Subject: Mobile robot bases for our framework agreement

We buy for a group of regional authorities. Their offices and archives want robots for internal post, inspection rounds and air disinfection. Several firms will supply the upper bodies. We need one round, self-navigating mobile base under all of them, 1,000 a year.

The base works on dry indoor floors, among staff and visitors. It must turn on the spot and stay within 500 mm across and 360 mm high, with everything fixed to it. Two people lift it into a van, so it may weigh 45 kg at most. It carries 60 kg, centred up to 50 mm off its middle in any direction, and drives at 1 m/s. Fully loaded, it climbs ramps of 1 in 12 and crosses square-edged door strips 5 mm high.

It needs an unbroken view of obstacles over at least 240 degrees round its front, and must show its state to people on every side. An emergency stop must halt it from full speed within 1 m on the level, fully loaded. An upper body must be able to add its own stop button.

Upper bodies are held by four M6 screws on a rectangle 270 mm across and 180 mm front to back. They take 37 V at up to 2 A, and Ethernet.

Our charging docks are already installed. The base backs on to them, guided by their 38 kHz infrared beams. Their two flat contacts are 113.5 mm (negative) and 135.5 mm above the floor, and supply 42 V at 5 A. We expect six hours' work at an average draw of 125 W, then a full charge within five hours.

Our own technicians will maintain the bases with ordinary hand tools. They must be able to change the battery or a damaged outer cover with the upper body still in place. We will check these figures on bases drawn at random from each delivery.

# The design

**What the wheels have to do**

I allow 38 kg for the base, so the laden machine weighs 98 kg, or 961 N. On a 1 in 12 ramp the slope takes 80 N, and I add 2% of the weight, 19 N, for rolling. That makes 99 N, or 3.5 N m at each of two wheels of 70 mm radius.

Turning on the spot calls for two driven wheels on the middle line, steered by their difference in speed. A geared motor of this power is about 120 mm long. Even in a 500 mm drum it would reach within about 70 mm of the centreline, where the battery has to lie. I therefore buy 5.5 inch hub motors, which keep the drive inside the wheel. They give 5 N m rated and 160 rpm, which is 1.17 m/s.

Four 3 inch swivel castors stand at x = ±82 and y = ±149 mm. That makes six wheels on the floor, and with all of them rigid a slight hollow would leave a drive wheel spinning. So the drive wheels are sprung.

The choice is whether those springs also carry the payload. Half of 60 kg is 294 N a wheel. To sink only 10 mm under it, a wheel needs 29 N/mm, and then a 5 mm hollow takes 147 N off the tyre. I let the castors carry the payload and give the tyres a soft, fixed load instead.

Each wheel has two springs of 1.18 N/mm, fitted 42.3 mm short of their free length. They give 100 N, and the wheel's own weight brings the tyre to about 130 N. Over ±10 mm of travel the load runs from 106 to 153 N. Two tyres at 153 N push 306 N, less than the empty base's 373 N, so the springs can't lift it. At a friction of 0.7 the pair grips with 182 N, and with 148 N at full droop; the ramp needs 99 N. At the ramp's foot a drive wheel must drop about 149 / 2 / 12 = 6 mm, which the travel covers.

**Guiding a wheel that hangs out to one side**

A trailing arm is the obvious suspension. The hub motor's torque reacts into it, though. With an 80 mm arm, 5 N m changes the tyre load by 62 N, about half of it, up or down with the direction of drive. A vertical slide has no such effect.

Each motor axle is clamped by its flats in a milled aluminium carrier, which runs on two hardened 12 mm rods in ball bushes 55 mm apart. The tread stands 62 mm outboard of the rods. At 153 N, with the tyre also scrubbing sideways at its grip limit, the lower bushes take about 206 N each. They are rated at 410 N.

The rods stand in a folded steel well under the base plate and are held at the top by a bent steel bridge. Two dowels line up well, plate and bridge. In well and bridge one dowel hole is round and the other a slot, so that the spacing of the dowels can't bind them. A yoke is screwed down on a 94 mm tube, whose length sets the preload, so there is nothing to adjust. Rubber stops end the travel both ways.

**Packing the drum**

The width adds up from the middle: the battery cover's feet end at 98 mm, the bridge fills 99 to 144, the motor 147 to 212, and the skirt begins at 222. That gives a 450 mm drum.

Six hours at 125 W is 750 Wh. With 2.6 Ah cells, eight in parallel, a 37 V pack would hold 770 Wh, and at 80% capacity only 616 Wh, or 4.9 h. I therefore take 3.5 Ah cells, for 28 Ah and 1,036 Wh; at 80% they still hold 829 Wh. The pack measures 156 x 196 x 80 mm and lies on two acetal runners. Computer and motor driver sit on the cover above it, and the power board on a shelf behind.

The frame is laser-cut and folded steel, which suits 1,000 a year without press tools, and the mass limit allows it. The base plate is 4 mm thick; deck, ring plate and top plate are 3 mm. Four uprights join base plate and deck, and also hold the upper covers.

**Seeing out under a load**

A scanner on the upper body would have to be fitted anew for every supplier. A lidar in the middle of the base would have posts all round it. I put it at y = -145 mm, in a 28 mm gap between deck and ring plate, and keep the centres of all four posts behind the middle. From the lidar, the outer edge of the nearest post lies 44 degrees off straight astern, which leaves about 270 degrees clear.

The price is an overhanging head. With 60 kg centred 50 mm forward, the front pair of payload screws carries 458 N, 97 mm ahead of the front posts. Two steel ribs, 6 x 21 mm, take that moment. If they carry all of it, each sees 22 N m / 441 mm³ = 50 MPa. The front posts stand directly over the spring bridges, which take most of their load down to the base plate. The ring plate clears the lidar by 4 mm; I estimate under 2 mm of sag, to be measured.

An opal acrylic ring closes the band between ring plate and top plate, with an LED strip behind it. The posts are hollow and take the head's wires, so only posts cross the view.

In one piece, the light ring would come out only with the upper body and top plate off. It is therefore split into halves, which come out to left and right. Two M3 screws hold each half to aluminium ring posts behind it, each of which shades 7 mm of the band.

**Covers that come off under an upper body**

A one-piece drum would have to lift off over the top. Two halves would end parallel to the mould's opening, with no draft. I use four shells over four skirts, in ABS. The front and rear ones end 55 degrees from their middle, which leaves 35 degrees of draft there. Ledges, pockets and hooks decide for injection moulding. Snap-in strips hide the shells' seams and screws. No outer cover carries a wire.

Screws driven up into the base plate would hold the skirts too, but only a raised base would let anyone reach them. They go down through the base plate instead, each behind its skirt's own shell. The skirts' tabs are 2.5 mm thick, too thin for inserts, so a tapped steel plate of 4 mm is glued under each, and the tab's gussets keep it from turning.

To change the battery, the technician pulls two strips, takes out four screws and the front shell, unplugs the pack, removes two more screws and the stop, and slides the pack forward.

**Stopping, docking and wiring**

The stop button has two contacts, and either drops both drive relays. With the first relay off, a transistor lays 0.94 ohms across the driver and the motors brake themselves, even with no supply. Two copper-plated brass strips at the dock's heights stand 2 mm proud of a swelling in the rear covers, and three infrared receivers read the beams.

Motor leads leave through the axles, hang in a slack curve and rise through bushings behind the battery. Supply leads run forward along the right of the battery cover, network cable along the left.

Assembly goes upward from the base plate: castors, uprights, the two drives and then their springs and bridges, battery cover and electronics, rear panel and sensors. The head is built aside and screwed on. Then come top plate, light ring, skirts, battery and shells.

**Check against the brief**

- Size: met, 466 mm over two opposite castors swung outward (2 x (170 + 25 + 38)), 454 mm over the charging strips and 327 mm over the accessory pegs.
- Mass: met at 38 kg; the first base is to be weighed.
- Payload of 60 kg, 50 mm off centre: met, with 57 MPa in a rib when the load lies toward a front corner, and an estimated 90 MPa at most in the deck and 160 MPa in the spring bridges beside their cable notch, where the steel yields at 235 MPa; sag to be tested.
- Speed: met, 1.17 m/s. Turning on the spot: met, with both drive wheels on the middle line. Ramp: met, 3.5 of 5 N m.
- Door strips: missed from rest. Driving forward, the front castors trail to 124 mm ahead of the middle and the rear ones to 174 mm behind it, so the front pair carries 409 N with the load centred. From rest, a 5 mm edge then asks 234 N of push against 182 N of grip, and 290 N with the load 50 mm forward, so the base needs a run; I estimate 0.3 m/s, to be tested. A 10 mm square edge at full load needs a ramp strip.
- View: met at the lidar's height, about 270 degrees; lower obstacles show only to the camera, ahead, and the sonar, astern. State light: met, all round.
- Staff and visitors: not shown. The model has no bumper and names no safety-rated scanner; how the base stops for people, and sees low obstacles beside it, must be worked out before release.
- Stop within 1 m: to be tested; I estimate 0.67 to 0.93 m.
- Upper body: met, with M6 threads on 270 x 180 mm, 37 V at 2 A, Ethernet and a stop-loop socket. The four accessory pegs stand 10 mm above the load face, so a body that covers them must clear them or have them unscrewed first.
- Docks: contact heights and polarity met; guidance by the beams to be tested. Charging: six hours' work takes 750 Wh / 37 V = 20.3 Ah, and 20.3 Ah / 5 A = 4.1 h with the electronics off, plus the final taper, to be tested. With the electronics on, the 12 V converter can take 1 A of the 5, and 20.3 Ah / 4 A = 5.1 h misses the five hours. The charging diodes' drop also keeps the pack below its full 42 V. An empty pack takes 28 Ah / 5 A = 5.6 h plus taper.
- Six hours: to be tested. Drained fully, a new pack gives 1,036 Wh / 125 W = 8.3 h, and one at 80% capacity 6.6 h.
- Service: met for battery, shells, skirts and light ring, with hand tools and the upper body in place; a skirt's screws are reached from above once the shell over it is off.
- 1,000 a year: the processes suit it; not costed.
- Checks on each delivery: open; the spread between bases and the limits for final inspection are still to be worked out.

Four weak spots remain. There is no parking brake, and electrical braking doesn't hold at rest, so after a stop on a ramp the laden base runs down at an estimated 0.5 to 0.7 m/s; it must be parked on the level. The castors stand close to the centreline, so a sideways push on a tall body heels it about 6 degrees (10 mm of travel over 100 mm) before the tyre's stop catches it. With the load 50 mm to that side, 28 N at 1 m height starts it (701 N x 82 mm - 589 N x 50 mm). Braking with a high load has to be tested too. And the stop button lies flush with the load face, so a body that covers it must bring its own.

Four needs are missed: to stand still on a ramp after a stop, to be safe from tipping under a high load, to cross a door strip from rest, and to charge fully in five hours. The model that follows lacks the changes for them, and all four hold up its release:

1. Give both drive wheels spring-applied brakes of 4 N m, which every stop closes, and work out their room and draw. The ramp alone asks 80 N x 70 mm / 2 = 2.8 N m of each.
2. Work out how high the centre of a load 50 mm off the middle may lie before a push or full braking tips the base, also when it stands across a 1 in 12 ramp, and bind the upper bodies to it. If they need more, move the castors outward and widen the drum with them, within the 500 mm, as their wheels already swing within 4 mm of the skirt.
3. Give the castors larger wheels, the tyres more load, or both, until the push at a 5 mm edge stays below the grip.
4. Let the controller switch the other electronics off in the dock, and replace the charging diodes by transistors with hardly any drop.

design.py (build123d, millimetres) builds the pieces and their assembly, and ends with product, the parts list, where each made piece names the folder of its shop programs. Its other words: bodies: what moves as one, the first standing still; joins: how the copies of a body hold; joints: a tree, each at 0 in the pose drawn; holds_by: the pair that keeps a setting, or hand, or load; stops: copies that meet at the end of a range; rolls: how it runs on the floor; springs: their two ends; order: each copy with the way it comes from, and how far; show: about six seconds of the product at work; along: threaded on before the wire is fixed; carries: the load of its use; yearly: how many are made in a year; spec: the ratings, loads, sizes and flows of such a product; drives: what moves each axis; tools: tool points with their payload; harnesses: wires and cables with their ends, holds and runs, cut to length. Part 1 of 3:

FILE: design.py
"""Round autonomous mobile robot base, 450 x 317 mm, 60 kg payload. Its front faces -y and its left side +x."""

import functools
import math

from build123d import *


def corners(x, y, about=(0, 0)):
    return [(about[0] + i * x, about[1] + j * y) for i in (1, -1) for j in (-1, 1)]


def circle_of(radius, count, start=0, about=(0, 0)):
    turns = [math.radians(start + k * 360 / count) for k in range(count)]
    return [(about[0] + radius * math.cos(t), about[1] + radius * math.sin(t)) for t in turns]


def spread(places, points):
    return [tuple((place * Pos(*point)).position)[:2] for place in places for point in points]


# Stock and fasteners
PLATE_T, SHEET_T = 3, 2  # frame pieces, brackets; the inside bend radius is one thickness
CLEAR = {3: 3.4, 4: 4.5, 5: 5.5, 6: 6.6}  # ISO 273, medium
PITCH = {3: 0.5, 4: 0.7, 5: 0.8, 6: 1, 8: 1, 10: 0.75, 12: 1, 16: 1, 19: 1}  # fine from M8 on, for panel parts
SINK_D = 9  # countersink for ISO 10642 M4
LEAD_IN = 0.5
EDGE_BREAK = 0.3  # on the cut edges of deck and head that a hand meets
CAP_HEADS = {3: (5.5, 3, 2.5), 4: (7, 4, 3), 5: (8.5, 5, 4), 6: (10, 6, 5)}  # ISO 4762: diameter, height, key
BUTTON_HEADS = {3: (5.7, 1.65, 2), 4: (7.6, 2.2, 2.5), 5: (9.5, 2.75, 3), 6: (10.5, 3.3, 4)}  # ISO 7380
SUNK_HEADS = {4: (8.96, 2.48, 2.5)}  # ISO 10642
CLINCH = {3: (4.2, 6.3, 1.5), 4: (5.4, 7.9, 2), 5: (6.4, 8.7, 2), 6: (8.7, 11, 4)}  # self-clinching nuts: hole, body, height
HEX_NUTS = {4: (7, 3.2, 5), 5: (8, 4.7, 6.2), 6: (10, 5.2, 7)}  # ISO 4032: across flats, height; height of ISO 10511 with its nylon insert
WASHERS = {5: (5.3, 10, 1), 6: (6.4, 12, 1.6), 12: (13, 24, 2.5)}  # ISO 7089: bore, outside, thickness
STANDOFF_D = 4.2  # self-clinching standoff M3
HEX_POSTS = {3: (5.5, 6), 4: (7, 8)}  # male-female standoffs: across flats, length of each thread
SIDES = [Rot(0, 0, 0), Rot(0, 0, 180)]  # left, right

# Drum
RADIUS, HEIGHT, WALL = 225, 317, 3
SKIRT_Z, SKIRT_TOP, SKIRT_DIP, DECK_TOP = 70, 115, 94, 262
DIP_X, DIP_R = (60, 103), 50  # foot and crest of the skirt's wave beside a wheel
GAP = 0.2  # between covers
DRAFT, EDGE_DRAFT = 0.6, 0.06  # degrees; slope of an edge across the wall
SHELL_Z = SKIRT_TOP + GAP
END_HALF = 55  # degrees from the middle of the front or rear cover to its seams
SIDE_HALF = 90 - END_HALF
SEAMS = [Rot(0, 0, end + way * END_HALF) for end in (0, 180) for way in (1, -1)]
FRONT, LEFT, REAR, RIGHT = (Rot(0, 0, 90 * k) for k in range(4))
STRIP_W, STRIP_TOP, STRIP_T = 20.6, 231, 2
RECESS_W = STRIP_W + 4 * GAP
LEDGE_R, LEDGE_T, LEDGE_SLOPE = 221, 2.5, 58  # screw ledge under each strip
BED_FILLET, LEDGE_FILLET = WALL / 2, 1.5 * WALL  # in the strip's bed, and where the ledge runs into the wall
FEED_LUG = (11, 3, 1.8)  # takes a shell's gate, inside the skirt: width of its root, reach, height
REAR_FEED_TURN, FEED_FLANK = 20, 30  # degrees: the rear lug lies beside the contact pad, and its flanks still draw from the mould
LEDGE_SCREW_X, LEDGE_SCREW_Z = 5.5, (134, 214)
HOOK_Z, HOOK_W, HOOK_T, HOOK_BARB, HOOK_NOSE = (150, 198), 6, 1.2, 0.8, 3.2
HOOK_SLOT, HOOK_NOTCH, STRIP_FEET_Z = (6.8, 5), (7.4, 7), (124, 174, 222)
HOOK_PLAY = 0.1
NAIL_R, NAIL_H = 32, 1  # notch at a strip's foot
STRIP_LUG = (2.6, 1.3)  # takes a strip's gate, inside the skirt: width, thickness
LEDGE_NOTCH_Z = (SHELL_Z, *HOOK_Z)  # for that lug and the hooks
HOOK_FACES = [z + way * (HOOK_SLOT[1] / 2 - HOOK_PLAY) for z, way in zip(HOOK_Z, (-1, 1))]
TAB_W, TAB_T, TAB_R, TAB_END = 14, 2.5, 212, 14  # skirt tabs under the base plate
GUSSET_T, GUSSET_SLOPE = 1.2, 40
END_TAB_X, SIDE_TAB_X = (-150, -75, 75, 150), (-94, 94)
END_TABS, SIDE_TABS = ([(x, -math.sqrt(TAB_R**2 - x**2)) for x in row] for row in (END_TAB_X, SIDE_TAB_X))
SKIRT_SCREWS = spread((FRONT, REAR), END_TABS) + spread((LEFT, RIGHT), SIDE_TABS)

# Front face
FACET_Z, FACET_LEAN = 206, 10
FACET = Plane(Pos(0, -RADIUS, FACET_Z) * Rot(90 - FACET_LEAN, 0, 0))  # y runs up the facet, z out of it
SHIELD_TIP, SHIELD_TOP, SHIELD_CORNER = 2, 46, 6
SHIELD_R, SHIELD_SWEEP, SHIELD_FLANK_R = 42, 30, 90  # the tip's arc runs so many degrees each way, and blends into bowed flanks
PANE_T, PANE_LAP = 1.5, 3

# Rear face
JACK_Z, JACK_W, JACK_H = 240, 11.6, 9.6
IR_Z, IR_W, IR_H, IR_BOW, IR_CORNER = 195.5, 37, 43, 3, 7
IR_FLAT, IR_RAMP = 1.4, 4
PAD_Z, PAD_W, PAD_H, PAD_CORNER, PAD_RISE, PAD_EDGE, PAD_BLEND = 126, 107, 56, 18, 2, 8, 6
CONTACT_Z, CONTACT_L, CONTACT_W, CONTACT_RISE, CONTACT_PLAY = (113.5, 135.5), 80, 10, 4, 0.7
CONTACT_SCREW_X, CONTACT_THREAD = 15, 7
SONAR_X, SONAR_Z, SONAR_D, SLEEVE_D = 15, 87.5, 14, 23

# Base plate and uprights
BASE_Z, BASE_T, BASE_R = 105, 4, 221.5
BASE_TOP = BASE_Z + BASE_T
TAB_Z = BASE_Z - TAB_T - 0.16  # its draft brings a tab's root up to the plate
SKIRT_NUT = (10.8, 10, 4)  # tapped plate under each tab, whose gussets keep it from turning
SKIRT_NUT_Z = TAB_Z - SKIRT_NUT[1] / 2 * math.tan(math.radians(DRAFT))  # its top, which meets the tab's sloping underside
ARCH_X, ARCH_W = 152, 156  # wheel cut-outs
NOTCH_Y, NOTCH_W = 186, 90  # for the rear bracket
DECK_R, DECK_FLAT = 220, 210
DECK_Z = DECK_TOP - PLATE_T
UPRIGHT_R = LEDGE_R - LEDGE_T
HOOK_CATCH = PLATE_T - UPRIGHT_R - HOOK_PLAY  # foot of the ramp that bears on the slot's inner edge
UPRIGHT_W, UPRIGHT_FOOT = 40, 27
UPRIGHT_SCREW_R = 202
UPRIGHT_FEET = [(x, -UPRIGHT_SCREW_R) for x in (-10, 10)]
UPRIGHT_SCREWS = spread(SEAMS, UPRIGHT_FEET)
DECK_SCREWS = spread(SEAMS, [(0, -UPRIGHT_SCREW_R)])

CASTOR_D, CASTOR_W, FORK_W, FORK_T, FORK_NOSE = 76, 32, 46, 3, 11
CASTOR_TRAIL, CASTOR_PLATE, CASTOR_RACE, FORK_TOP = 25, (92, 64), 54, 92  # a wheel swings 3.8 clear of the skirt
CASTORS = [Pos(x, y) * Rot(0, 0, 180 * (y > 0)) for x, y in corners(82, 149)]
CASTOR_HOLES = corners(37, 22.5)
CASTOR_SCREWS = spread(CASTORS, CASTOR_HOLES)

# Hub motors, 5.5 inch; sections of rim and cover are (along the axle from the tread's middle, radius)
WHEEL_X, WHEEL_R, TYRE_W, TYRE_SHOULDER, RIM_R = 182, 70, 42, 10, 58
RIM_SECTION = [(-21, 52), (-21, RIM_R), (21, RIM_R), (21, 59), (24, 59), (30, 42), (30, 0), (27, 0), (27, 11), (26, 11), (26, 14), (18, 14), (18, 18), (27, 18), (27, 41), (21, 52)]
COVER_SECTION = [(-35, 15), (-35, 21), (-26, 23), (-24, 50), (-24, RIM_R), (-21, RIM_R), (-21, 52), (-19, 52), (-19, 49), (-21, 49), (-23, 22), (-19, 22), (-19, 17.5), (-29, 17.5), (-29, 15)]
AXLE_D, AXLE_FLATS, AXLE_BORE, AXLE_END, AXLE_NOSE = 17, 14, 8, -82, (18, 26, 12)
STATOR_R, STATOR_YOKE, STATOR_W, SLOTS, POLES = 46.5, 29, 24, 27, 30
TOOTH_W, COIL_R, COIL_GAP = 5, (31, 44), 0.4  # a coil's inner and outer end; room between two coils
SPIDER_W, AXLE_COLLAR = 10, 20  # the collar lies between the stator's spider and the cover's bearing, and keeps the wheel on
MAGNET_R, MAGNET_T, IRON_R = 47, 2, 52  # N35H on a steel ring
INNER_BEARING, OUTER_BEARING = (17, 35, 10), (12, 28, 8)  # 6003 and 6001: bore, outside, width
INNER_BEARING_X, SEAL_X = -29, -35
SEAL_SECTION = [(9.6, 0), (14.5, 0), (15, 0.5), (15, 4.5), (14.5, 5), (13.2, 5), (13.2, 1.4), (10.2, 1.4), (10.4, 4.7), (9.6, 4.7), (AXLE_D / 2, 3.6), (9.5, 1.4)]  # DIN 3760, 17 x 30 x 5

# Suspension
SUSPENSION_X, TRAVEL = 120, 10
WELL_Z, WELL_W, WELL_L = 31, 48, 132
WELL_FLANGE, WELL_LIP = 23, 19
WELL_FLOOR = WELL_Z + PLATE_T
WELL_HOLE_X, WELL_HOLE_Y, DOWEL_D, DOWEL_L = 3, 79, 4, 12  # a dowel in each flange lines up well, base plate and bridge
WELL_HOLES, DOWEL_HOLES = corners(11, WELL_HOLE_Y, (WELL_HOLE_X, 0)), [(WELL_HOLE_X, way * WELL_HOLE_Y) for way in (-1, 1)]
DOWEL_SEAT, DOWEL_SLOT = DOWEL_HOLES  # in well and bridge a round hole sets the place, and a slot only the turn
DOWEL_SLOT_L = 5  # along the line of the dowels
UNITS = [side * Pos(SUSPENSION_X, 0) for side in SIDES]
MIDDLES, WELL_SCREWS, DOWELS = spread(UNITS, [(0, 0)]), spread(UNITS, WELL_HOLES), spread(UNITS, DOWEL_HOLES)
BRIDGE_T, BRIDGE_W, BRIDGE_NOTCH = 4, 45, (23.5, 22)  # the bridge holds the rods' heads and props the deck; notch for cables: depth, width
BRIDGE_X, BRIDGE_Z = WELL_W / 2 - BRIDGE_W, DECK_Z - BRIDGE_T  # inner edge, underside of the crown
BRIDGE_HOLES = [(6.5, way * 10) for way in (1, -1)]  # the rear one takes the deck's screw
BRIDGE_SCREWS = [(x, y) for x, y in spread(UNITS, BRIDGE_HOLES) if y > 0]
ROD_D, ROD_Y, ROD_THREAD, ROD_FLATS, ROD_FLATS_L = 12, 40, 10, 10, 6  # h6 shafting
ROD_SEAT, SPIGOT_D, SPIGOT_L, ROD_FLOAT = 8, 7.96, (2.5, 4), 1  # H7 seats; spigots at foot and head, which is free along the rod
ROD_L = BRIDGE_Z - ROD_FLOAT - WELL_FLOOR
ROD_HOLES = [(0, -ROD_Y), (0, ROD_Y)]
RODS = spread(UNITS, ROD_HOLES)
STOP_RING = (11.6, 24, 6)  # rubber droop stop: bore, outside, height
BUMP_PAD, BUMP_CORNER = (36, 14, 6), 6  # rubber stop, which the carrier meets only at the top of its travel: length, width, height
CARRIER_W, CARRIER_H, TOWER_L, TOWER_PLAY, SADDLE_R = 35, 90, 32, 2, 3  # its two towers rise through the base plate
CARRIER_L, CARRIER_Z = 2 * ROD_Y + TOWER_L, WELL_FLOOR + STOP_RING[2] + TRAVEL
CARRIER_TOP, SADDLE_Z = CARRIER_Z + CARRIER_H, BASE_Z - BUMP_PAD[2] - TRAVEL
SADDLE_L, SADDLE_CORNER, SPINE_T = CARRIER_L - 2 * TOWER_L, 11, 7  # a spine ties the towers over their whole height, so that the axle clamp can't splay them
SPINE_X = CARRIER_W / 2 - SPINE_T
BUSH_D, BUSH_L, BUSH_PLAY, BUSH_GROOVE = 21, 30, 0.04, (20, 1.3, 21.7)  # LM12UU ball bush in an H7 bore; grooves: root, width, pitch
BUSH_FLOOR, ROD_WAY, BUSH_TUBE, SEAT_BORE = 3, 14, (17, 20, 25), (24.5, 3)  # shoulder, hole in it, tube between the bushes, room for the spring's seat
BUSH_Z = [CARRIER_Z + BUSH_FLOOR + k * (BUSH_L + BUSH_TUBE[2]) for k in (0, 1)]
CAP_L, CAP_T, CAP_ROOM, CLAMP_GAP, AXLE_SLOT, CAP_THREAD = 50, 10, 51, 0.5, 17.1, 14
CAP_TOP = WHEEL_R - AXLE_FLATS / 2
CAP_HOLES = corners(9, 15)  # M6 at 5 N m
# One fixed preload serves 0 to 60 kg: 130 N on a tyre, and 106 to 153 N from stop to stop, so that even the empty base stays on its castors.
# With 60 kg it takes a square sill of 6 mm, or one of 12 mm bevelled 1 in 2, at 0.3 m/s.
SPRING_D, SPRING_WIRE, SPRING_COILS, SPRING_FREE = 20, 1.8, 15, 110  # 1.18 N/mm
PRELOAD_TUBE, PRELOAD_TUBE_Z = (7, 10, 94), BASE_TOP + HEX_NUTS[6][1]  # the yoke is screwed down tight on it: bore, outside, length
SEAT_Z = BUSH_Z[1] + BUSH_L
SPRING_Z = SEAT_Z + WASHERS[12][2]
YOKE_Z, YOKE_W, YOKE_T = PRELOAD_TUBE_Z + PRELOAD_TUBE[2], 26, 4
SPRING_SET = round(YOKE_Z - SPRING_Z, 1)
STUD_L = 145  # on its head the preload nut starts over slack springs

# Battery, which slides out forward on two runners, and the units on its cover
BATTERY, BATTERY_Y = (156, 196, 80), -17  # 8 x 10 cells 18650 in holders of 19 pitch, protection board on top, wrapped
RUNNER, RUNNERS, RUNNER_HOLES = (16, 280, 8), [Pos(way * 62, -60, BASE_TOP) for way in (1, -1)], [(0, 128 * k) for k in (-1, 0, 1)]
RUNNER_SCREWS, RUNNER_SINK = spread(RUNNERS, RUNNER_HOLES), 2  # their heads lie that far under the pack
BATTERY_Z = BASE_TOP + RUNNER[2]
FOAM, FOAM_CORNER, FOAM_SQUEEZE = (64, 30, 6), 3, 2
BAY_PLAY = FOAM[2] - FOAM_SQUEEZE
BAY_Y = [BATTERY_Y + way * (BATTERY[1] / 2 + BAY_PLAY) for way in (-1, 1)]
END_PAD_Z = BATTERY_Z + 20
COVER_W, COVER_FRONT, COVER_FOOT = BATTERY[0] + 8, -108, 16
COVER_Z = BATTERY_Z + BATTERY[2] + BAY_PLAY
COVER_TOP = COVER_Z + SHEET_T
FLAP_W, FLAP_Y, TONGUE_W = 90, BAY_Y[1] + SHEET_T, 16  # rear stop, whose tongue stands in the base plate
COVER_SCREWS = corners(92.5, 68, (0, BATTERY_Y))
GATE_W, GATE_H, GATE_FOOT = 70, 46, 26  # front stop
GATE_SCREWS = [(way * 20, BAY_Y[0] - 15) for way in (1, -1)]
BOX_W, EAR_X, EAR_W = 116, 66, 144
COMPUTER_Y, COMPUTER_L, COMPUTER_H = -54, 92, 40
DRIVER_Y, DRIVER_L, DRIVER_H = 39, 74, 30
COMPUTER_EARS, DRIVER_EARS = corners(EAR_X, 36), corners(EAR_X, 27)
BOX_STUDS, BOX_STUD_L = spread([Pos(0, COMPUTER_Y)], COMPUTER_EARS) + spread([Pos(0, DRIVER_Y)], DRIVER_EARS), 10  # flush toward the battery
ROUTER, ROUTER_Y, ROUTER_HOLES = (76, 54, 24), 148, corners(25, 20)
MOTOR_GROMMET, MOTOR_GROMMETS = (25.4, 19, 28.5, 11.5), [(25, 102), (-25, 102)]  # snap bushing: hole, bore, head, height

# Power board and its shelf
BOARD_T, BOARD_CORNER = 1.6, 2
POWER_BOARD, POWER_Y = (186, 68), 150
POWER_HOLES = [(x, y) for x in (-88, 28, 88) for y in (-29, 29)]
SHELF, SHELF_Y, SHELF_RISE = (192, 96), 147, 40
SHELF_Z = BASE_TOP + SHELF_RISE
LUG_X, LUG_W, LUG_Z = 60, 14, SHELF_Z + 14  # the shelf's lugs steady the rear bracket
LUG_SCREWS = [(way * LUG_X, LUG_Z) for way in (1, -1)]
SHELF_POSTS = corners(86, 41, (0, SHELF_Y))
AERIAL_AT, AERIAL_EAR, AERIAL_H, AERIAL_THREAD, AERIAL_STUD = (-122, 158), 26, 60, 12, 8  # upright on an ear of the shelf, just behind the plastic shell
POWER_STANDOFF = 10
POWER_Z = SHELF_Z + POWER_STANDOFF
POWER_SCREWS = spread([Pos(0, POWER_Y)], POWER_HOLES)
PACK_VOLTS = 37
POWER_SOCKETS = {  # reference, place of pin 1 on the board, nets from pin 1 on
    "battery": ("J1", (-70, -23), ["GND", "BAT"]),
    "drive": ("J2", (2, -23), ["GND", "DRIVE"]),
    "dock": ("J3", (-53, 27), ["DOCK", "GND"]),
    "jack": ("J4", (-41, 27), ["JACK", None, "GND"]),
    "button": ("J5", (85, 4), ["GND", "ON"]),
    "stop": ("J6", (-87, 19), ["LOOP", "LOOP_A", None, None, "RETURN", "LOOP_B"]),
    "can": ("J7", (36, -27), ["RUN", "GND", "CANL", "CANH"]),
    "computer": ("J8", (-86, -13), ["+12V", "GND", "TX", "RX"]),
    "lidar": ("J9", (-86, -3), ["+12V", "GND"]),
    "router": ("J10", (86, 15), ["+12V", "GND"]),
    "light": ("J11", (-86, 8), ["+12V", None, "LIGHT"]),
    "sonar": ("J12", (38, 28), ["+5V", "TRIGGER", "ECHO", "GND"]),
    "beacon": ("J13", (-6, 25), ["+3V3", "GND", "IR_RIGHT", "IR_MID", "IR_LEFT"]),
    "payload": ("J14", (65, -27), ["PAYLOAD", "GND", "LOOP_A", "STOP", "LOOP_B", "GND"]),
}

# Rear bracket; its holes are (x, z)
REAR_Y = 208  # outer face
REAR_OUTLINE = [(38, 74), (38, 116), (47, 116), (47, BASE_TOP + 2 * SHEET_T), (67, BASE_TOP + 2 * SHEET_T), (67, 180), (24, 252)]
REAR_FOOT_X, REAR_FOOT_W, REAR_FOOT_L = 57, 20, 24
REAR_SCREWS = [(way * REAR_FOOT_X, 191) for way in (1, -1)]
INSULATOR = (84, 39, 8)
INSULATOR_Z = sum(CONTACT_Z) / 2
INSULATOR_SCREWS = [(x, INSULATOR_Z) for x in (35, -35)]
CONTACT_Y = REAR_Y + INSULATOR[2]
CONTACTS = [(0, z) for z in CONTACT_Z]
CONTACT_SCREWS = [(way * CONTACT_SCREW_X, z) for z in CONTACT_Z for way in (1, -1)]
TERMINAL_L, TERMINAL_HOLE = 15, 8  # brass posts take the strips' current through the insulator
TERMINAL_Y = CONTACT_Y - TERMINAL_L
SONAR_BOARD, SONAR_RISE, SONAR_FACE = (70, 22), 3, RADIUS - 2
SONAR_EYES = [(way * SONAR_X, SONAR_Z) for way in (1, -1)]
SONAR_SCREWS = [(x, SONAR_Z) for x in (31, -31)]
JACK_SCREWS = [(x, JACK_Z) for x in (12, -12)]
DOCK_BOARD, DOCK_HOLES, DOCK_STANDOFF = (50, 44), corners(20, 17), 10
DOCK_SCREWS = spread([Pos(0, IR_Z)], DOCK_HOLES)
DOCK_Y = REAR_Y - DOCK_STANDOFF  # the receivers' side of the board
BAFFLE, BAFFLE_HOLES, BAFFLE_INSERT = (42, 12, 22), [(16.5, 0), (-16.5, 0)], (3, 4, 4)  # heat-set insert: thread, outside, length
RECEIVER_PITCH, CHANNEL, CHANNEL_MOUTHS = 7.5, (6.3, 9, 6), (1.5, 15)  # the middle receiver sees 5 degrees each way, the others 21 degrees of their own side
REAR_WINDOWS = [(SONAR_Z, 18, 12), (INSULATOR_Z, 52, 41), (IR_Z, BAFFLE[0] + 2, BAFFLE[1] + 2), (JACK_Z, 12, 10)]  # z, width, height

# Lidar and camera
LIDAR_Y, LIDAR_D, LIDAR_HOLE = -145, 76, 82
LIDAR_Z, LIDAR_H, LIDAR_HOLES = 212, 74, circle_of(28, 3, 90)
STAND_W, STAND_Y, STAND_FOOT = 170, (-183, -111), 17  # lidar bracket, which straddles the battery's way out
STAND_SCREWS = corners(95, 28, (0, sum(STAND_Y) / 2))
IMU, IMU_AT, IMU_HOLES = (40, 40, 20), (-60, sum(STAND_Y) / 2), [(0, -25), (0, 25)]
INLET, INLET_FLANGE, INLET_HOLES, INLET_CUP, INLET_PITCH = (18.5, 11, 13), (36, 16, 3), [(14, 0), (-14, 0)], 4, 7.2  # XT60 panel plug, where the battery is parted from the robot
INLET_PLACE = Pos(SHEET_T - STAND_W / 2, -160, 176) * Rot(0, -90, 0)  # its mouth
CAMERA, CAMERA_SCREW_X, CAMERA_KNEE = (80, 20, 20), 22.5, STAND_Y[0] - 2 * SHEET_T
CAMERA_EYE, CAMERA_DIP = (0, -210.5, 239), 15  # it looks down, and sees the floor from 0.25 m ahead
CAMERA_PLACE = Pos(CAMERA_EYE) * Rot(90 + CAMERA_DIP, 0, 0) * Pos(0, 0, -CAMERA[2])

# Head: posts, ring plate, light ring and top plate
RING_Z = 290
RING_TOP, TOP_Z = RING_Z + PLATE_T, HEIGHT - PLATE_T
BAND_H = TOP_Z - RING_TOP
LIGHT_H = BAND_H - 2 * GAP
POST_D, POST_H = 40, RING_Z - DECK_TOP
POST_BORE, POST_HOLES, POST_THREAD = 24, circle_of(16, 3, 90), 8
SIDE_POSTS, REAR_POSTS = [(SUSPENSION_X, 7), (-SUSPENSION_X, 7)], [(82, 130), (-82, 130)]
POST_SCREWS = spread([Pos(*post) for post in SIDE_POSTS + REAR_POSTS], POST_HOLES)
STOP_AT, BUTTON_AT = REAR_POSTS[1], (120, 155)
STOP_D, STOP_RISE, STOP_THREAD, STOP_TRAVEL, STOP_DEPTH = 30, 24, 16, 4, 20  # 16 mm panel hole of IEC 60947-5-1
STOP_KEY, STOP_TABS = (1.7, 9.8), corners(2.5, 3)  # that hole's key recess: width, reach from the middle; two tabs for each contact
BUTTON_D, BUTTON_H, BUTTON_KEY, BUTTON_THREAD, BUTTON_TRAVEL, BUTTON_DEPTH = 23, 2, 14.5, 19, 2.5, 37
COLLAR_D, COLLAR_H = 24, 2  # step under the button's bezel
DECK_GROMMET = (9.5, 6.3, 12, 10.3)
HOST_AT = (80, 132)  # Ethernet socket in the recess floor, over a hollow post
DECK_GROMMETS = [(way * (SUSPENSION_X - 4.5), 3.5) for way in (1, -1)] + [STOP_AT, HOST_AT]
SLOT_Y, SLOT_L, SLOT_W = 132, 220, 66
LINER_T, LINER_FOOT, LINER_FOOT_W, LINER_FOOT_X = 1, 14, 60, 40
LINERS = [Pos(0, SLOT_Y, RING_TOP) * side for side in SIDES]
LINER_HOLES = corners(23, SLOT_W / 2 + 9, (LINER_FOOT_X, 0))
LINER_SCREWS = spread(LINERS, LINER_HOLES)
SOCKET_THREAD, SOCKET_FRONT, SOCKET_BACK, SOCKET_MATE, SOCKET_CORE = 10, 8, 10, 8, 5.4  # M8 sockets of IEC 61076-2-104 with female contacts
SOCKET_X, SOCKET_RISE, SOCKET_NUT = (28, 52), 9, (12, 2.5)  # supply and stop loop, low in the recess wall
SUPPLY_PINS, SIGNAL_PINS = circle_of(1.75, 4)[:3], circle_of(1.75, 4, 45)
SUPPLY_PLACE, LOOP_PLACE = (Pos(x, SLOT_Y - SLOT_W / 2 - LINER_T, RING_TOP + SOCKET_RISE) * Rot(-90, 0, 0) for x in SOCKET_X)
HOST_PLACE = Pos(*HOST_AT, RING_Z)
RIB_T, RIB_L, RIB_WAY, RIB_THREAD = 6, 266, (90, 12), 7  # ribs carry the head's overhang back to the posts; cable way: place, diameter
RIBS, RIB_HOLES = [Pos(way * 98.5, -41, RING_TOP) for way in (1, -1)], [(0, 125 * k) for k in (-1, 0, 1)]
RIB_SCREWS = spread(RIBS, RIB_HOLES)
SPACERS, BOSSES = circle_of(180, 4) + [(0, -90), (0, 90)], corners(135, 90)
SPACER_D, BOSS_D = 15, 16
PAYLOAD_HOLE = 8
RING_PINS, PIN_D, PIN_L = circle_of(RADIUS - WALL - 2.5, 8), 4, 18  # they centre the light ring, and end under the top plate
RING_POST_D, RING_POST_RISE, RING_POST_THREAD = 7, 13, 7  # two posts hold each half of the light ring; height of its screws
RING_GRIPS = [side * Rot(0, 0, way * 80) for side in SIDES for way in (-1, 1)]  # x points out of the drum; the left half's come first
RING_POSTS = [grip * Pos(RADIUS - WALL - RING_POST_D / 2, 0, RING_TOP) for grip in RING_GRIPS]
RING_POST_SCREWS = spread(RING_POSTS, [(0, 0)])
RAIL_HOLES = [(x, 16 * k) for x in (-93, 64) for k in (-8, -7, -5, -4, -2, -1, 1, 2, 4, 5)]
RIM_HOLES = spread((FRONT, LEFT, REAR, RIGHT), [(x, -203) for x in (-40, 0, 40)])
*PEGS, LONG_PEG = corners(18.5, 30, (106.5, 93))
PEG_D, PEG_H = 5.5, 10
LED_R, LED_SECTION, LED_ARC, LED_START = 211, (6, 12), 352, 194

# Sockets of bought units: plug, middle of the mouth, way out; in the unit's coordinates
PLUGS = {"RJ45": (11.6, 6.5, 13), "USB-A": (12, 4.5, 12), "USB-C": (8.3, 2.4, 6.5), "XT30": (10.2, 5.2, 6), "MR30": (11.7, 5.5, 6), "Micro-Fit 2x2": (6.9, 6.9, 6),
         "Micro-Fit 2x4": (12.9, 6.9, 6), "JST PH 4": (9.8, 4.5, 4.5), "JST XH 2": (7.3, 5.7, 5), "XT60": (15.5, 8.2, 8), "SMA": (8, 8, 4)}  # width, height, depth
COMPUTER_PORTS = {"lidar": ("RJ45", (BOX_W / 2, -35, 20), (1, 0, 0)), "camera": ("USB-A", (BOX_W / 2, -15, 20), (1, 0, 0)), "router": ("RJ45", (BOX_W / 2, 22, 20), (1, 0, 0)),
                  "imu": ("USB-A", (-BOX_W / 2, -24, 20), (-1, 0, 0)), "supply": ("Micro-Fit 2x2", (-BOX_W / 2, 20, 20), (-1, 0, 0))}
DRIVER_PORTS = {name: (plug, (x, DRIVER_L / 2, 14), (0, 1, 0)) for name, plug, x in (
    ("left phases", "MR30", 48), ("left encoder", "Micro-Fit 2x4", 28), ("can", "JST PH 4", 10), ("supply", "XT30", -7), ("right encoder", "Micro-Fit 2x4", -28), ("right phases", "MR30", -48))}
ROUTER_PORTS = {"network": ("RJ45", (ROUTER[0] / 2, -17, 14), (1, 0, 0)), "host": ("RJ45", (ROUTER[0] / 2, 1, 14), (1, 0, 0)), "supply": ("JST XH 2", (ROUTER[0] / 2, 18, 14), (1, 0, 0)),
                "aerial": ("SMA", (-ROUTER[0] / 2, 10, 12), (-1, 0, 0))}
LIDAR_PORTS = {"network": ("RJ45", (LIDAR_D / 2, 0, 14), (1, 0, 0)), "supply": ("JST XH 2", (-LIDAR_D / 2, 0, 30), (-1, 0, 0))}
CAMERA_PORTS = {"usb": ("USB-C", (CAMERA[0] / 2, 0, 6), (1, 0, 0))}
IMU_PORTS = {"usb": ("USB-C", (-IMU[0] / 2, 0, 14), (-1, 0, 0))}
SONAR_PORTS = {"signal": ("JST PH 4", (0, 0, -3), (0, 0, -1))}
INLET_PORTS = {"battery": ("XT60", (0, 0, 0), (0, 0, -1))}

# Placing
FLIP, TO_FRONT, TO_REAR, TO_LEFT = Rot(180, 0, 0), Rot(90, 0, 0), Rot(-90, 0, 0), Rot(0, 90, 0)  # where a piece's +z points
ON_PLANE = (Align.CENTER, Align.CENTER, Align.MIN)
UNDER_PLANE = (Align.CENTER, Align.CENTER, Align.MAX)
MOTORS = [side * Pos(WHEEL_X, 0, WHEEL_R) for side in SIDES]
COMPUTER_PLACE, DRIVER_PLACE = Pos(0, COMPUTER_Y, COVER_TOP), Pos(0, DRIVER_Y, COVER_TOP)
ROUTER_PLACE, IMU_PLACE, LIDAR_PLACE = Pos(0, ROUTER_Y, BASE_TOP), Pos(*IMU_AT, LIDAR_Z), Pos(0, LIDAR_Y, LIDAR_Z)
SONAR_PLACE, DOCK_PLACE, AERIAL_PLACE = Pos(0, REAR_Y, SONAR_Z) * TO_REAR, Pos(0, DOCK_Y, IR_Z) * TO_REAR, Pos(*AERIAL_AT, SHELF_Z + SHEET_T)
BATTERY_PADS = [*[Pos(0, BATTERY_Y + way * BATTERY[1] / 4, COVER_Z) * FLIP for way in (1, -1)], Pos(0, BAY_Y[1], END_PAD_Z) * TO_FRONT, Pos(0, BAY_Y[0], END_PAD_Z) * TO_REAR]

# Tapped holes of the base plate
BASE_THREADS = {3: STAND_SCREWS, 4: COVER_SCREWS + SHELF_POSTS + RUNNER_SCREWS + GATE_SCREWS, 5: WELL_SCREWS, 6: MIDDLES}

# Cable tie mounts: foot, the way it faces, the way the cable runs
MOUNT_W, MOUNT_H = 19, 5
TIE_MOUNTS = {
    "left motor": ("Battery cover-1", (MOTOR_GROMMETS[0][0], FLAP_Y, 132), (0, 1, 0), (0, 0, 1)),
    "right motor": ("Battery cover-1", (MOTOR_GROMMETS[1][0], FLAP_Y, 132), (0, 1, 0), (0, 0, 1)),
    "network rear": ("Battery cover-1", (COVER_W / 2, 62, 170), (1, 0, 0), (0, -1, 0)),
    **{f"{cable} {name}": ("Battery cover-1", (-COVER_W / 2, y, z), (-1, 0, 0), (0, -1, 0))
       for cable, z in (("supply", 188), ("battery", 167)) for name, y in (("rear", 66), ("middle", 0), ("front", -76))},
    "camera": ("Lidar bracket-1", (STAND_W / 2, -138, 194), (1, 0, 0), (0, -1, 0)),
    "sonar": ("Rear bracket-1", (40, REAR_Y - SHEET_T, 160), (0, -1, 0), (0, 0, -1)),
    "contacts": ("Rear bracket-1", (-40, REAR_Y - SHEET_T, 160), (0, -1, 0), (0, 0, -1)),
    "payload top": ("Ring plate-1", (80, RIBS[0].position.Y + RIB_WAY[0], RING_TOP), (0, 0, 1), (1, 0, 0)),
    "payload deck": ("Deck-1", (86, 50, DECK_Z), (0, 0, -1), (0, 1, 0)),
    "light top": ("Ring plate-1", (-160, -14, RING_TOP), (0, 0, 1), (2, 1, 0)),
    "light deck": ("Deck-1", (-86, 50, DECK_Z), (0, 0, -1), (0, 1, 0)),
}


# Features that several pieces share

def bent(points, thickness):
    """Section of a folded sheet along its middle line."""
    with BuildSketch() as section:
        with BuildLine():
            FilletPolyline(*points, radius=1.5 * thickness)
        trace(line_width=thickness)
    return section.sketch


def hat(width, foot, foot_z, crown_z, thickness):
    """Section of a hat of that outer width; foot_z and crown_z are the undersides of feet and crown."""
    leg, toe, half = (width - thickness) / 2, width / 2 + foot, thickness / 2
    return bent([(-toe, foot_z + half), (-leg, foot_z + half), (-leg, crown_z + half), (leg, crown_z + half), (leg, foot_z + half), (toe, foot_z + half)], thickness)


def holes(points, d, plane=Plane.XY, depth=None):
    """Holes square to a plane: right through, or depth to each side of it."""
    with Locations(*[plane.location * Pos(*point) for point in points]):
        Cylinder(d / 2, 2 * (depth or 2 * HEIGHT), mode=Mode.SUBTRACT)


def countersunk(points, z, turn=Rot()):
    with Locations(*[Pos(x, y, z) * turn for x, y in points]):
        CounterSinkHole(CLEAR[4] / 2, SINK_D / 2, depth=2 * PLATE_T, counter_sink_angle=90)


def break_edges(plate, size):
    """Chamfers the outlines that a level plate has so far, on both its faces."""
    if size:
        chamfer(plate.faces().filter_by(Axis.Z).edges(), size)


def dowel_seats():
    holes([DOWEL_SEAT], DOWEL_D)  # H7
    with BuildSketch() as slot:
        with Locations(DOWEL_SLOT):
            SlotOverall(DOWEL_SLOT_L, DOWEL_D, rotation=90)  # H9 across
    extrude(slot.sketch, amount=HEIGHT, mode=Mode.SUBTRACT)


def drill_depth(d, thread):
    return thread + 3 * PITCH[d]


def blind_threads(places, d, thread):
    """Tapped holes down each place's -z, drilled three pitches deeper."""
    with Locations(*places):
        Cylinder(d / 2, thread, align=UNDER_PLANE, mode=Mode.SUBTRACT)
        Cylinder((d - PITCH[d]) / 2, drill_depth(d, thread), align=UNDER_PLANE, mode=Mode.SUBTRACT)


def pin_row(out):
    return (0, 1, 0) if out[0] else (1, 0, 0)


def sockets(ports):
    for plug, at, out in ports.values():
        width, height, depth = PLUGS[plug]
        with Locations(Plane(at, pin_row(out), out).location):
            Box(width + 0.4, height + 0.4, 2 * depth + 0.4, mode=Mode.SUBTRACT)


def make_ring(bore, outside, length, edge=0):
    with BuildPart() as ring:
        Cylinder(outside / 2, length, align=ON_PLANE)
        if edge:
            chamfer(ring.edges().filter_by(GeomType.CIRCLE), edge)
        holes([(0, 0)], bore)
    return ring.part


# Covers: each is drawn facing -y, the way that its mould opens

def arch(width, bottom=SHELL_Z):
    """Outline of a seam strip, or of what lies round it."""
    spring = STRIP_TOP - STRIP_W / 2
    with BuildSketch() as outline:
        with BuildLine():
            Polyline((-width / 2, spring), (-width / 2, bottom), (width / 2, bottom), (width / 2, spring))
            CenterArc((0, spring), width / 2, 0, 180)
        make_face()
    return outline.sketch


def sector(half):
    """The room between a cover's two seams."""
    with BuildPart() as wedge:
        reach = 2 * RADIUS
        with BuildSketch():
            with Locations((0, -GAP / math.sin(math.radians(half)))):
                Polygon((0, 0), *[(way * reach * math.tan(math.radians(half)), -reach) for way in (-1, 1)], align=None)
        extrude(amount=HEIGHT)
    return wedge.part


@functools.cache
def seam_ledge():
    slope_h = RADIUS - STRIP_T - UPRIGHT_R
    with BuildPart() as ledge:
        with BuildSketch(Plane.XZ.offset(UPRIGHT_R)):
            add(arch(RECESS_W))
        with BuildSketch(Plane.XZ.offset(UPRIGHT_R + slope_h)):
            add(arch(RECESS_W + 2 * slope_h * math.tan(math.radians(LEDGE_SLOPE))))
        loft(ruled=True)
    return ledge.part


def seam_recess():
    """The strip's bed with its screw holes and notches."""
    with BuildPart() as recess:
        with BuildSketch(Plane.XZ.offset(LEDGE_R)):
            add(arch(RECESS_W))
        extrude(amount=2 * WALL)
        fillet(recess.faces().sort_by(Axis.Y)[-1].edges().sort_by(Axis.Z)[1:], BED_FILLET)
        with BuildSketch(Plane.XZ.offset(UPRIGHT_R)):
            with Locations(*[(way * LEDGE_SCREW_X, z) for way in (1, -1) for z in LEDGE_SCREW_Z]):
                Circle(CLEAR[3] / 2)
            with Locations(*[(0, z) for z in LEDGE_NOTCH_Z]):
                Rectangle(*HOOK_NOTCH)
        extrude(amount=LEDGE_T)
    return recess.part


def below_wave(lift):
    """All that lies under the line between a side shell and its skirt."""
    foot, crest = DIP_X
    line = [(-RADIUS, SKIRT_TOP), (-crest, SKIRT_TOP), (-foot, SKIRT_DIP), (foot, SKIRT_DIP), (crest, SKIRT_TOP), (RADIUS, SKIRT_TOP)]
    with BuildPart() as below:
        with BuildSketch(Plane.XZ):
            with BuildLine():
                wave = FilletPolyline(*[(x, z + lift) for x, z in line], radius=DIP_R)
                Polyline(wave @ 1, (RADIUS, 0), (-RADIUS, 0), wave @ 0)
            make_face()
        extrude(amount=2 * RADIUS)
    return below.part


def shell_blank(half, bottom=SHELL_Z):
    inside, lip, draft = RADIUS - WALL, DECK_R + 2 * GAP, 0.15
    seams = [Rot(0, 0, way * half) for way in (1, -1)]
    with BuildPart() as shell:
        with BuildSketch(Plane.YZ):
            Polygon((inside, SHELL_Z), (RADIUS, SHELL_Z), (RADIUS, DECK_TOP), (lip, DECK_TOP - draft), (lip, DECK_Z + 3 * draft), (inside, DECK_Z), align=None)
        revolve(axis=Axis.Z)
        with Locations(*seams):
            add(seam_ledge())
        fillet(shell.edges(Select.NEW).filter_by_position(Axis.Z, SHELL_Z + WALL, DECK_Z), LEDGE_FILLET)
        if bottom < SHELL_Z:
            with Locations((0, 0, bottom)):
                add(make_ring(2 * inside, 2 * RADIUS, SHELL_Z - bottom))
        with BuildSketch(Plane.YZ):  # draft of the lower edge
            Polygon((RADIUS - 3 * WALL, bottom), (RADIUS, bottom), (RADIUS - 3 * WALL, bottom + 3 * EDGE_DRAFT), align=None)
        revolve(axis=Axis.Z, mode=Mode.SUBTRACT)
        with Locations(*seams):
            add(seam_recess(), mode=Mode.SUBTRACT)
        add(sector(half), mode=Mode.INTERSECT)
    return shell.part


def feed_lug(bottom, turn=0):
    """The gate's vestige hangs free under this lug behind the lower edge."""
    width, reach, height = FEED_LUG
    with BuildSketch(Plane.XY.offset(bottom)) as lug:
        with Locations(Rot(0, 0, turn) * Pos(0, WALL - RADIUS + reach)):
            Trapezoid(width, reach + WALL / 2, 90 - FEED_FLANK, align=(Align.CENTER, Align.MAX))
    extrude(lug.sketch, amount=height)


@functools.cache
def skirt_tab():
    """A tab on two gussets, about its screw."""
    draft = TAB_END * math.tan(math.radians(DRAFT))
    with BuildPart() as tab:
        with BuildSketch(Plane.XZ.offset(-TAB_END)):
            with Locations((0, TAB_Z + TAB_T - draft)):
                Rectangle(TAB_W, 40, align=(Align.CENTER, Align.MAX))
            with Locations((0, TAB_Z + draft)):
                Rectangle(TAB_W - 2 * GUSSET_T, 40, align=(Align.CENTER, Align.MAX), mode=Mode.SUBTRACT)
        extrude(amount=40, taper=-DRAFT)
        split(bisect_by=Plane(Pos(0, TAB_END, TAB_Z - 1) * Rot(GUSSET_SLOPE, 0, 0)), keep=Keep.TOP)
    return tab.part


def skirt_blank(half, tabs):
    inside = RADIUS - WALL
    with BuildPart() as skirt:
        with Locations(*tabs):
            add(skirt_tab())
        Cylinder(RADIUS - WALL / 2, HEIGHT, align=ON_PLANE, mode=Mode.INTERSECT)
        with BuildSketch(Plane.YZ):
            Polygon((inside, SKIRT_Z + EDGE_DRAFT), (RADIUS, SKIRT_Z), (RADIUS, SKIRT_TOP), (inside, SKIRT_TOP - EDGE_DRAFT), align=None)
        revolve(axis=Axis.Z)
        holes(tabs, CLEAR[4])
        add(sector(half), mode=Mode.INTERSECT)
    return skirt.part


def shield(grow=0):
    """Outline of the camera window on the facet."""
    with BuildSketch() as outline:
        with BuildLine():
            tip = CenterArc((0, SHIELD_TIP + SHIELD_R), SHIELD_R + grow, 270 - SHIELD_SWEEP, 2 * SHIELD_SWEEP)
            flanks = [JernArc(tip @ end, way * (tip % end), SHIELD_FLANK_R + grow, way * (90 - SHIELD_SWEEP)) for end, way in ((0, -1), (1, 1))]
            Line(flanks[0] @ 1, flanks[1] @ 1)
        make_face()
        with Locations((0, SHIELD_TOP + grow)):
            Rectangle(RADIUS, RADIUS, align=(Align.CENTER, Align.MIN), mode=Mode.SUBTRACT)
        fillet(outline.vertices().group_by(Axis.Y)[-1], SHIELD_CORNER + grow)
    return outline.sketch


def cushion(grow=0):
    """Outline of the docking window."""
    x, y = IR_W / 2 + grow, IR_H / 2 + grow - IR_BOW
    with BuildSketch() as outline:
        with BuildLine():
            for way in (1, -1):
                Line((way * x, -way * y), (way * x, way * y))
                ThreePointArc((way * x, way * y), (0, way * (y + IR_BOW)), (-way * x, way * y))
        make_face()
        fillet(outline.vertices(), IR_CORNER + grow)
    return outline.sketch


def front_facet():
    """What the leaning facet and its window's pocket take off the drum."""
    with BuildPart() as cut:
        with BuildSketch(FACET):
            Rectangle(2 * RADIUS, 2 * RADIUS)
        extrude(amount=50)
        with BuildSketch(FACET):
            add(shield(2 * GAP))
        extrude(amount=PANE_T / math.cos(math.radians(FACET_LEAN)), dir=(0, 1, 0))
    return cut.part


def rear_flat():
    """What the docking window's flat and pocket take off the drum."""
    with BuildPart() as cut:
        with BuildSketch(Plane.YZ):
            with Locations((IR_FLAT - RADIUS, IR_Z)):
                Polygon((0, -IR_H / 2 - 1), (0, IR_H / 2 + 1), (-2 * IR_FLAT, IR_H / 2 + 2 * IR_RAMP), (-2 * IR_FLAT, -IR_H / 2 - 2 * IR_RAMP), align=None)
        extrude(amount=IR_W, both=True)
        with BuildSketch(Plane.XZ.offset(RADIUS - IR_FLAT)):
            with Locations((0, IR_Z)):
                add(cushion(GAP))
        extrude(amount=-PANE_T)
    return cut.part


@functools.cache
def contact_pad(inset=0):
    """The swelling round the charging strips, or the same that much smaller all round."""
    with BuildPart() as pad:
        with BuildSketch(Plane.XZ.offset(RADIUS - 30)):
            with Locations((0, PAD_Z)):
                RectangleRounded(PAD_W - 2 * inset, PAD_H - 2 * inset, PAD_CORNER - inset)
        extrude(amount=40)
        Cylinder(RADIUS + PAD_RISE - inset, HEIGHT, align=ON_PLANE, mode=Mode.INTERSECT)
        fillet(pad.faces().sort_by(Axis.Y)[0].edges(), PAD_EDGE - inset)
    return pad.part


def emboss_contact_pad():
    with BuildPart() as swelling:
        Cylinder(RADIUS, HEIGHT, align=ON_PLANE)
        add(contact_pad())
        fillet(swelling.faces().sort_by(SortBy.AREA)[-1].inner_wires().edges(), PAD_BLEND)
        with Locations((0, -RADIUS, PAD_Z)):
            Box(PAD_W + PAD_BLEND, RADIUS, PAD_H + PAD_BLEND, mode=Mode.INTERSECT)
        Cylinder(RADIUS - WALL / 2, HEIGHT, align=ON_PLANE, mode=Mode.SUBTRACT)
    with BuildSketch(Plane.XZ) as slots:
        with Locations(*[(0, z) for z in CONTACT_Z]):
            SlotOverall(CONTACT_L + 2 * CONTACT_PLAY, CONTACT_W + 2 * CONTACT_PLAY)
    add(swelling.part)
    add(contact_pad(WALL), mode=Mode.SUBTRACT)
    extrude(slots.sketch, amount=2 * RADIUS, mode=Mode.SUBTRACT)


def make_front_shell():
    with BuildPart() as backing:  # the wall behind the facet, and the lip along the deck's flat
        with Locations((0, 0, SHELL_Z + WALL)):
            Cylinder(RADIUS - WALL / 2, DECK_TOP - GAP - SHELL_Z - WALL, align=ON_PLANE)
        split(bisect_by=FACET.offset(-WALL), keep=Keep.TOP)
        with BuildSketch(Plane.XY.offset(DECK_Z + 3 * GAP)):
            Circle(RADIUS - WALL)
            with Locations((0, -DECK_FLAT - 2 * GAP)):
                Rectangle(RADIUS, RADIUS, align=(Align.CENTER, Align.MAX), mode=Mode.INTERSECT)
        extrude(amount=PLATE_T - 4 * GAP)
    with BuildPart() as shell:
        add(shell_blank(END_HALF))
        add(backing.part)
        add(front_facet(), mode=Mode.SUBTRACT)
        with BuildSketch(FACET):
            add(shield(-PANE_LAP))
        extrude(amount=2 * WALL, dir=(0, 1, 0), mode=Mode.SUBTRACT)
        feed_lug(SHELL_Z)
    return shell.part


def make_rear_shell():
    with BuildPart() as shell:
        add(shell_blank(END_HALF))
        with BuildSketch(Plane.XZ.offset(RADIUS - IR_FLAT - WALL)):  # keeps the wall behind the flat
            with Locations((0, IR_Z)):
                RectangleRounded(IR_W + 12, IR_H + 6, IR_CORNER)
        extrude(amount=2, taper=-45)
        add(rear_flat(), mode=Mode.SUBTRACT)
        emboss_contact_pad()
        with BuildSketch(Plane.XZ):
            with Locations((0, IR_Z)):
                add(cushion(-PANE_LAP))
            with Locations((0, JACK_Z)):
                RectangleRounded(JACK_W + 1, JACK_H + 1, 0.8)
        extrude(amount=2 * RADIUS, mode=Mode.SUBTRACT)
        split(bisect_by=Plane.XY.offset(SHELL_Z), keep=Keep.TOP)
        feed_lug(SHELL_Z, REAR_FEED_TURN)
    return shell.part


def make_side_shell():
    with BuildPart() as shell:
        add(shell_blank(SIDE_HALF, SKIRT_Z))
        add(below_wave(GAP), mode=Mode.SUBTRACT)
        feed_lug(SKIRT_DIP + GAP)
    return shell.part


def make_front_skirt():
    return skirt_blank(END_HALF, END_TABS)


def make_rear_skirt():
    with BuildPart() as skirt:
        add(skirt_blank(END_HALF, END_TABS))
        emboss_contact_pad()
        holes(SONAR_EYES, SLEEVE_D + 2 * GAP, Plane.XZ)
        split(bisect_by=Plane.XY.offset(SKIRT_TOP), keep=Keep.BOTTOM)
    return skirt.part


def make_side_skirt():
    with BuildPart() as skirt:
        add(skirt_blank(SIDE_HALF, SIDE_TABS))
        add(below_wave(0), mode=Mode.INTERSECT)
    return skirt.part


def make_skirt_nut():
    """Its top lies on z = 0."""
    with BuildPart() as nut:
        Box(*SKIRT_NUT, align=UNDER_PLANE)
        holes([(0, 0)], 4)
    return nut.part


def make_seam_strip():
    back, catch = STRIP_T - RADIUS, HOOK_CATCH
    roof, tip = SHELL_Z + NAIL_H, WALL - RADIUS + FEED_LUG[1]
    with BuildPart() as strip:
        with BuildSketch(Plane.XZ.offset(-back)):
            add(arch(STRIP_W))
            with Locations((0, SHELL_Z + NAIL_H)):
                Circle(NAIL_R, align=(Align.CENTER, Align.MAX), mode=Mode.SUBTRACT)
        extrude(amount=2 * STRIP_T)
        Cylinder(RADIUS, HEIGHT, align=ON_PLANE, mode=Mode.INTERSECT)
        with BuildSketch(Plane.XZ.offset(-back)):  # feet that stand on the ledges
            with Locations(*[(way * 7, z) for way in (1, -1) for z in STRIP_FEET_Z]):
                SlotOverall(6, 1.2, rotation=90)
        extrude(amount=back + LEDGE_R)
        with BuildSketch(Plane.YZ):  # hooks behind the upright, whose 45 degree ramps let go at a pull
            for face, way in zip(HOOK_FACES, (-1, 1)):
                hook = [(back, 0), (catch, 0), (catch + HOOK_BARB, HOOK_BARB), (catch + HOOK_NOSE, -0.3), (catch + HOOK_NOSE, 0.3 - HOOK_T), (back, -HOOK_T)]
                Polygon(*[(y, face + way * out) for y, out in hook][::-way], align=None)
        extrude(amount=HOOK_W / 2, both=True)
        with BuildSketch(Plane.YZ):  # lug for the gate
            Polygon((back, roof), (-LEDGE_R, SHELL_Z), (tip, SHELL_Z), (tip, SHELL_Z + STRIP_LUG[1]), (back, roof + STRIP_LUG[1]), align=None)
        extrude(amount=STRIP_LUG[0] / 2, both=True)
    return strip.part


def make_camera_window():
    with BuildPart() as pane:
        extrude(shield(), amount=PANE_T)
    return pane.part


def make_dock_window():
    with BuildPart() as pane:
        extrude(cushion(), amount=PANE_T)
    return pane.part

# Frame

def saddle(inset=0):
    """Outline of the pocket between a carrier's towers, which is open away from the wheel."""
    with BuildSketch() as outline:
        with Locations((SPINE_X - inset, 0)):
            RectangleRounded(2 * CARRIER_W, SADDLE_L - 2 * inset, SADDLE_CORNER - inset, align=(Align.MAX, Align.CENTER))
    return outline.sketch


def carrier_window():
    """A carrier's way through the base plate; the tongue that reaches into its saddle holds the stud and the bump pad."""
    with BuildSketch() as window:
        Rectangle(CARRIER_W + 2 * TOWER_PLAY, CARRIER_L + 2 * TOWER_PLAY)
        add(saddle(TOWER_PLAY), mode=Mode.SUBTRACT)
        sides = window.vertices().group_by(Axis.X)
        fillet(sides[0] + sides[-1], 2 * TOWER_PLAY)
    return window.sketch


def make_base_plate():
    with BuildPart() as plate:
        with BuildSketch(Plane.XY.offset(BASE_Z)) as outline:
            Circle(BASE_R)
            with Locations(*[side * Pos(ARCH_X, 0) for side in SIDES]):
                RectangleRounded(RADIUS, ARCH_W, 10, align=(Align.MIN, Align.CENTER), mode=Mode.SUBTRACT)
            with Locations((0, NOTCH_Y)):
                RectangleRounded(NOTCH_W, RADIUS, 5, align=(Align.CENTER, Align.MIN), mode=Mode.SUBTRACT)
            fillet(outline.vertices().filter_by(lambda v: math.hypot(v.X, v.Y) > BASE_R - 0.1), 3)
            with Locations((0, FLAP_Y - BASE_T / 2 + 2 * GAP)):  # for the battery cover's tongue
                SlotCenterToCenter(TONGUE_W, BASE_T, mode=Mode.SUBTRACT)
            with Locations(*UNITS):
                add(carrier_window(), mode=Mode.SUBTRACT)
        extrude(amount=BASE_T)
        holes(MOTOR_GROMMETS, MOTOR_GROMMET[0])
        holes(CASTOR_SCREWS, CLINCH[6][0])
        holes(UPRIGHT_SCREWS, CLEAR[5])
        holes(spread([ROUTER_PLACE], ROUTER_HOLES), CLEAR[3])
        holes(REAR_SCREWS + SKIRT_SCREWS, CLEAR[4])
        holes(DOWELS, DOWEL_D)  # H7
        for d, points in BASE_THREADS.items():
            holes(points, d)
    return plate.part


def make_upright():
    web, toe = PLATE_T / 2 - UPRIGHT_R, UPRIGHT_FOOT - UPRIGHT_R
    low, high = BASE_TOP + PLATE_T / 2, DECK_Z - PLATE_T / 2
    with BuildPart() as upright:
        with BuildSketch(Plane.YZ):
            add(bent([(toe, low), (web, low), (web, high), (toe, high)], PLATE_T))
        extrude(amount=UPRIGHT_W / 2, both=True)
        with BuildSketch(Plane.XZ):
            with Locations(*[(0, z) for z in HOOK_Z]):
                Rectangle(*HOOK_SLOT)
        extrude(amount=RADIUS, mode=Mode.SUBTRACT)
        holes([(way * LEDGE_SCREW_X, z) for way in (1, -1) for z in LEDGE_SCREW_Z], 3, Plane.XZ)
        holes(UPRIGHT_FEET, CLINCH[5][0], Plane.XY.offset(low), PLATE_T)
        holes([(0, -UPRIGHT_SCREW_R)], CLINCH[4][0], Plane.XY.offset(high), PLATE_T)
    return upright.part


def make_deck(edge=EDGE_BREAK):
    with BuildPart() as deck:
        with BuildSketch(Plane.XY.offset(DECK_Z)):
            Circle(DECK_R)
            with Locations((0, -DECK_FLAT)):
                Rectangle(RADIUS, RADIUS, align=(Align.CENTER, Align.MAX), mode=Mode.SUBTRACT)
        extrude(amount=PLATE_T)
        holes([(0, LIDAR_Y)], LIDAR_HOLE)
        break_edges(deck, edge)
        holes([BUTTON_AT], BUTTON_THREAD + 0.2)
        holes(DECK_GROMMETS, DECK_GROMMET[0])
        holes(BRIDGE_SCREWS, CLEAR[5])
        countersunk(POST_SCREWS, DECK_Z, FLIP)
        countersunk(DECK_SCREWS, DECK_TOP)
    return deck.part


def make_battery_cover():
    crown, flap, hem = COVER_Z + SHEET_T / 2, FLAP_Y - SHEET_T / 2, BASE_Z + LEAD_IN
    with BuildPart() as cover:
        with BuildSketch(Plane.XZ.offset(-COVER_FRONT)):
            add(hat(COVER_W, COVER_FOOT, BASE_TOP, COVER_Z, SHEET_T))
        extrude(amount=COVER_FRONT - FLAP_Y + 3 * SHEET_T)
        with BuildSketch(Plane.YZ):
            add(bent([(0, crown), (flap, crown), (flap, hem)], SHEET_T))
        extrude(amount=FLAP_W / 2, both=True)
        with BuildSketch(Plane.XZ):  # leaves a tongue on the rear stop
            with Locations((0, BASE_TOP + 1)):
                Rectangle(FLAP_W, 2 * BASE_T, align=(Align.CENTER, Align.MAX))
            with Locations((0, hem)):
                RectangleRounded(TONGUE_W, 4 * BASE_T, 1, align=(Align.CENTER, Align.MIN), mode=Mode.SUBTRACT)
        extrude(amount=-RADIUS, mode=Mode.SUBTRACT)
        with BuildSketch(Plane.YZ):  # vents
            with Locations((BATTERY_Y, BASE_TOP + 30)):
                with GridLocations(22, 0, 6, 1):
                    SlotOverall(30, 10, rotation=90)
        extrude(amount=COVER_W, both=True, mode=Mode.SUBTRACT)
        holes(COVER_SCREWS, CLEAR[4])
        holes(BOX_STUDS, 4)
    return cover.part


def make_battery_runner():
    with BuildPart() as runner:
        Box(*RUNNER, align=ON_PLANE)
        with Locations(*[(x, y, RUNNER[2]) for x, y in RUNNER_HOLES]):
            CounterSinkHole(CLEAR[4] / 2, SINK_D / 2 + RUNNER_SINK, counter_sink_angle=90)
    return runner.part


def make_battery_stop():
    web, foot = BAY_Y[0] - PLATE_T / 2, BASE_TOP + PLATE_T / 2
    with BuildPart() as stop:
        with BuildSketch(Plane.YZ):
            add(bent([(BAY_Y[0] - GATE_FOOT, foot), (web, foot), (web, BASE_TOP + GATE_H)], PLATE_T))
        extrude(amount=GATE_W / 2, both=True)
        holes(GATE_SCREWS, CLEAR[4])
    return stop.part


def make_battery_pad():
    with BuildPart() as pad:
        with BuildSketch():
            RectangleRounded(*FOAM[:2], FOAM_CORNER)
        extrude(amount=FOAM[2])
    return pad.part


def make_shelf():
    middle, lug = SHELF_Z + SHEET_T / 2, REAR_Y - 1.5 * SHEET_T
    with BuildPart() as shelf:
        with BuildSketch(Plane.XY.offset(SHELF_Z)) as outline:
            with Locations((0, SHELF_Y)):
                Rectangle(*SHELF)
            with Locations(*[(0, POWER_Y + way * POWER_BOARD[1]) for way in (1, -1)]):  # ways up for the cables
                Rectangle(100, POWER_BOARD[1] - 6, mode=Mode.SUBTRACT)
            with Locations((AERIAL_AT[0] - AERIAL_EAR / 2, AERIAL_AT[1])):
                Rectangle(2 * AERIAL_EAR, AERIAL_EAR, align=(Align.MIN, Align.CENTER))
            fillet(outline.vertices(), 3)
        extrude(amount=SHEET_T)
        with BuildSketch(Plane.YZ.offset(LUG_X), Plane.YZ.offset(-LUG_X)):
            add(bent([(SHELF_Y, middle), (lug, middle), (lug, LUG_Z + LUG_W / 2)], SHEET_T))
        extrude(amount=LUG_W / 2, both=True)
        holes(LUG_SCREWS, CLINCH[4][0], Plane.XZ)
        holes(SHELF_POSTS, CLEAR[4])
        holes(POWER_SCREWS, STANDOFF_D)
        holes([AERIAL_AT], AERIAL_THREAD + 0.2)
    return shelf.part
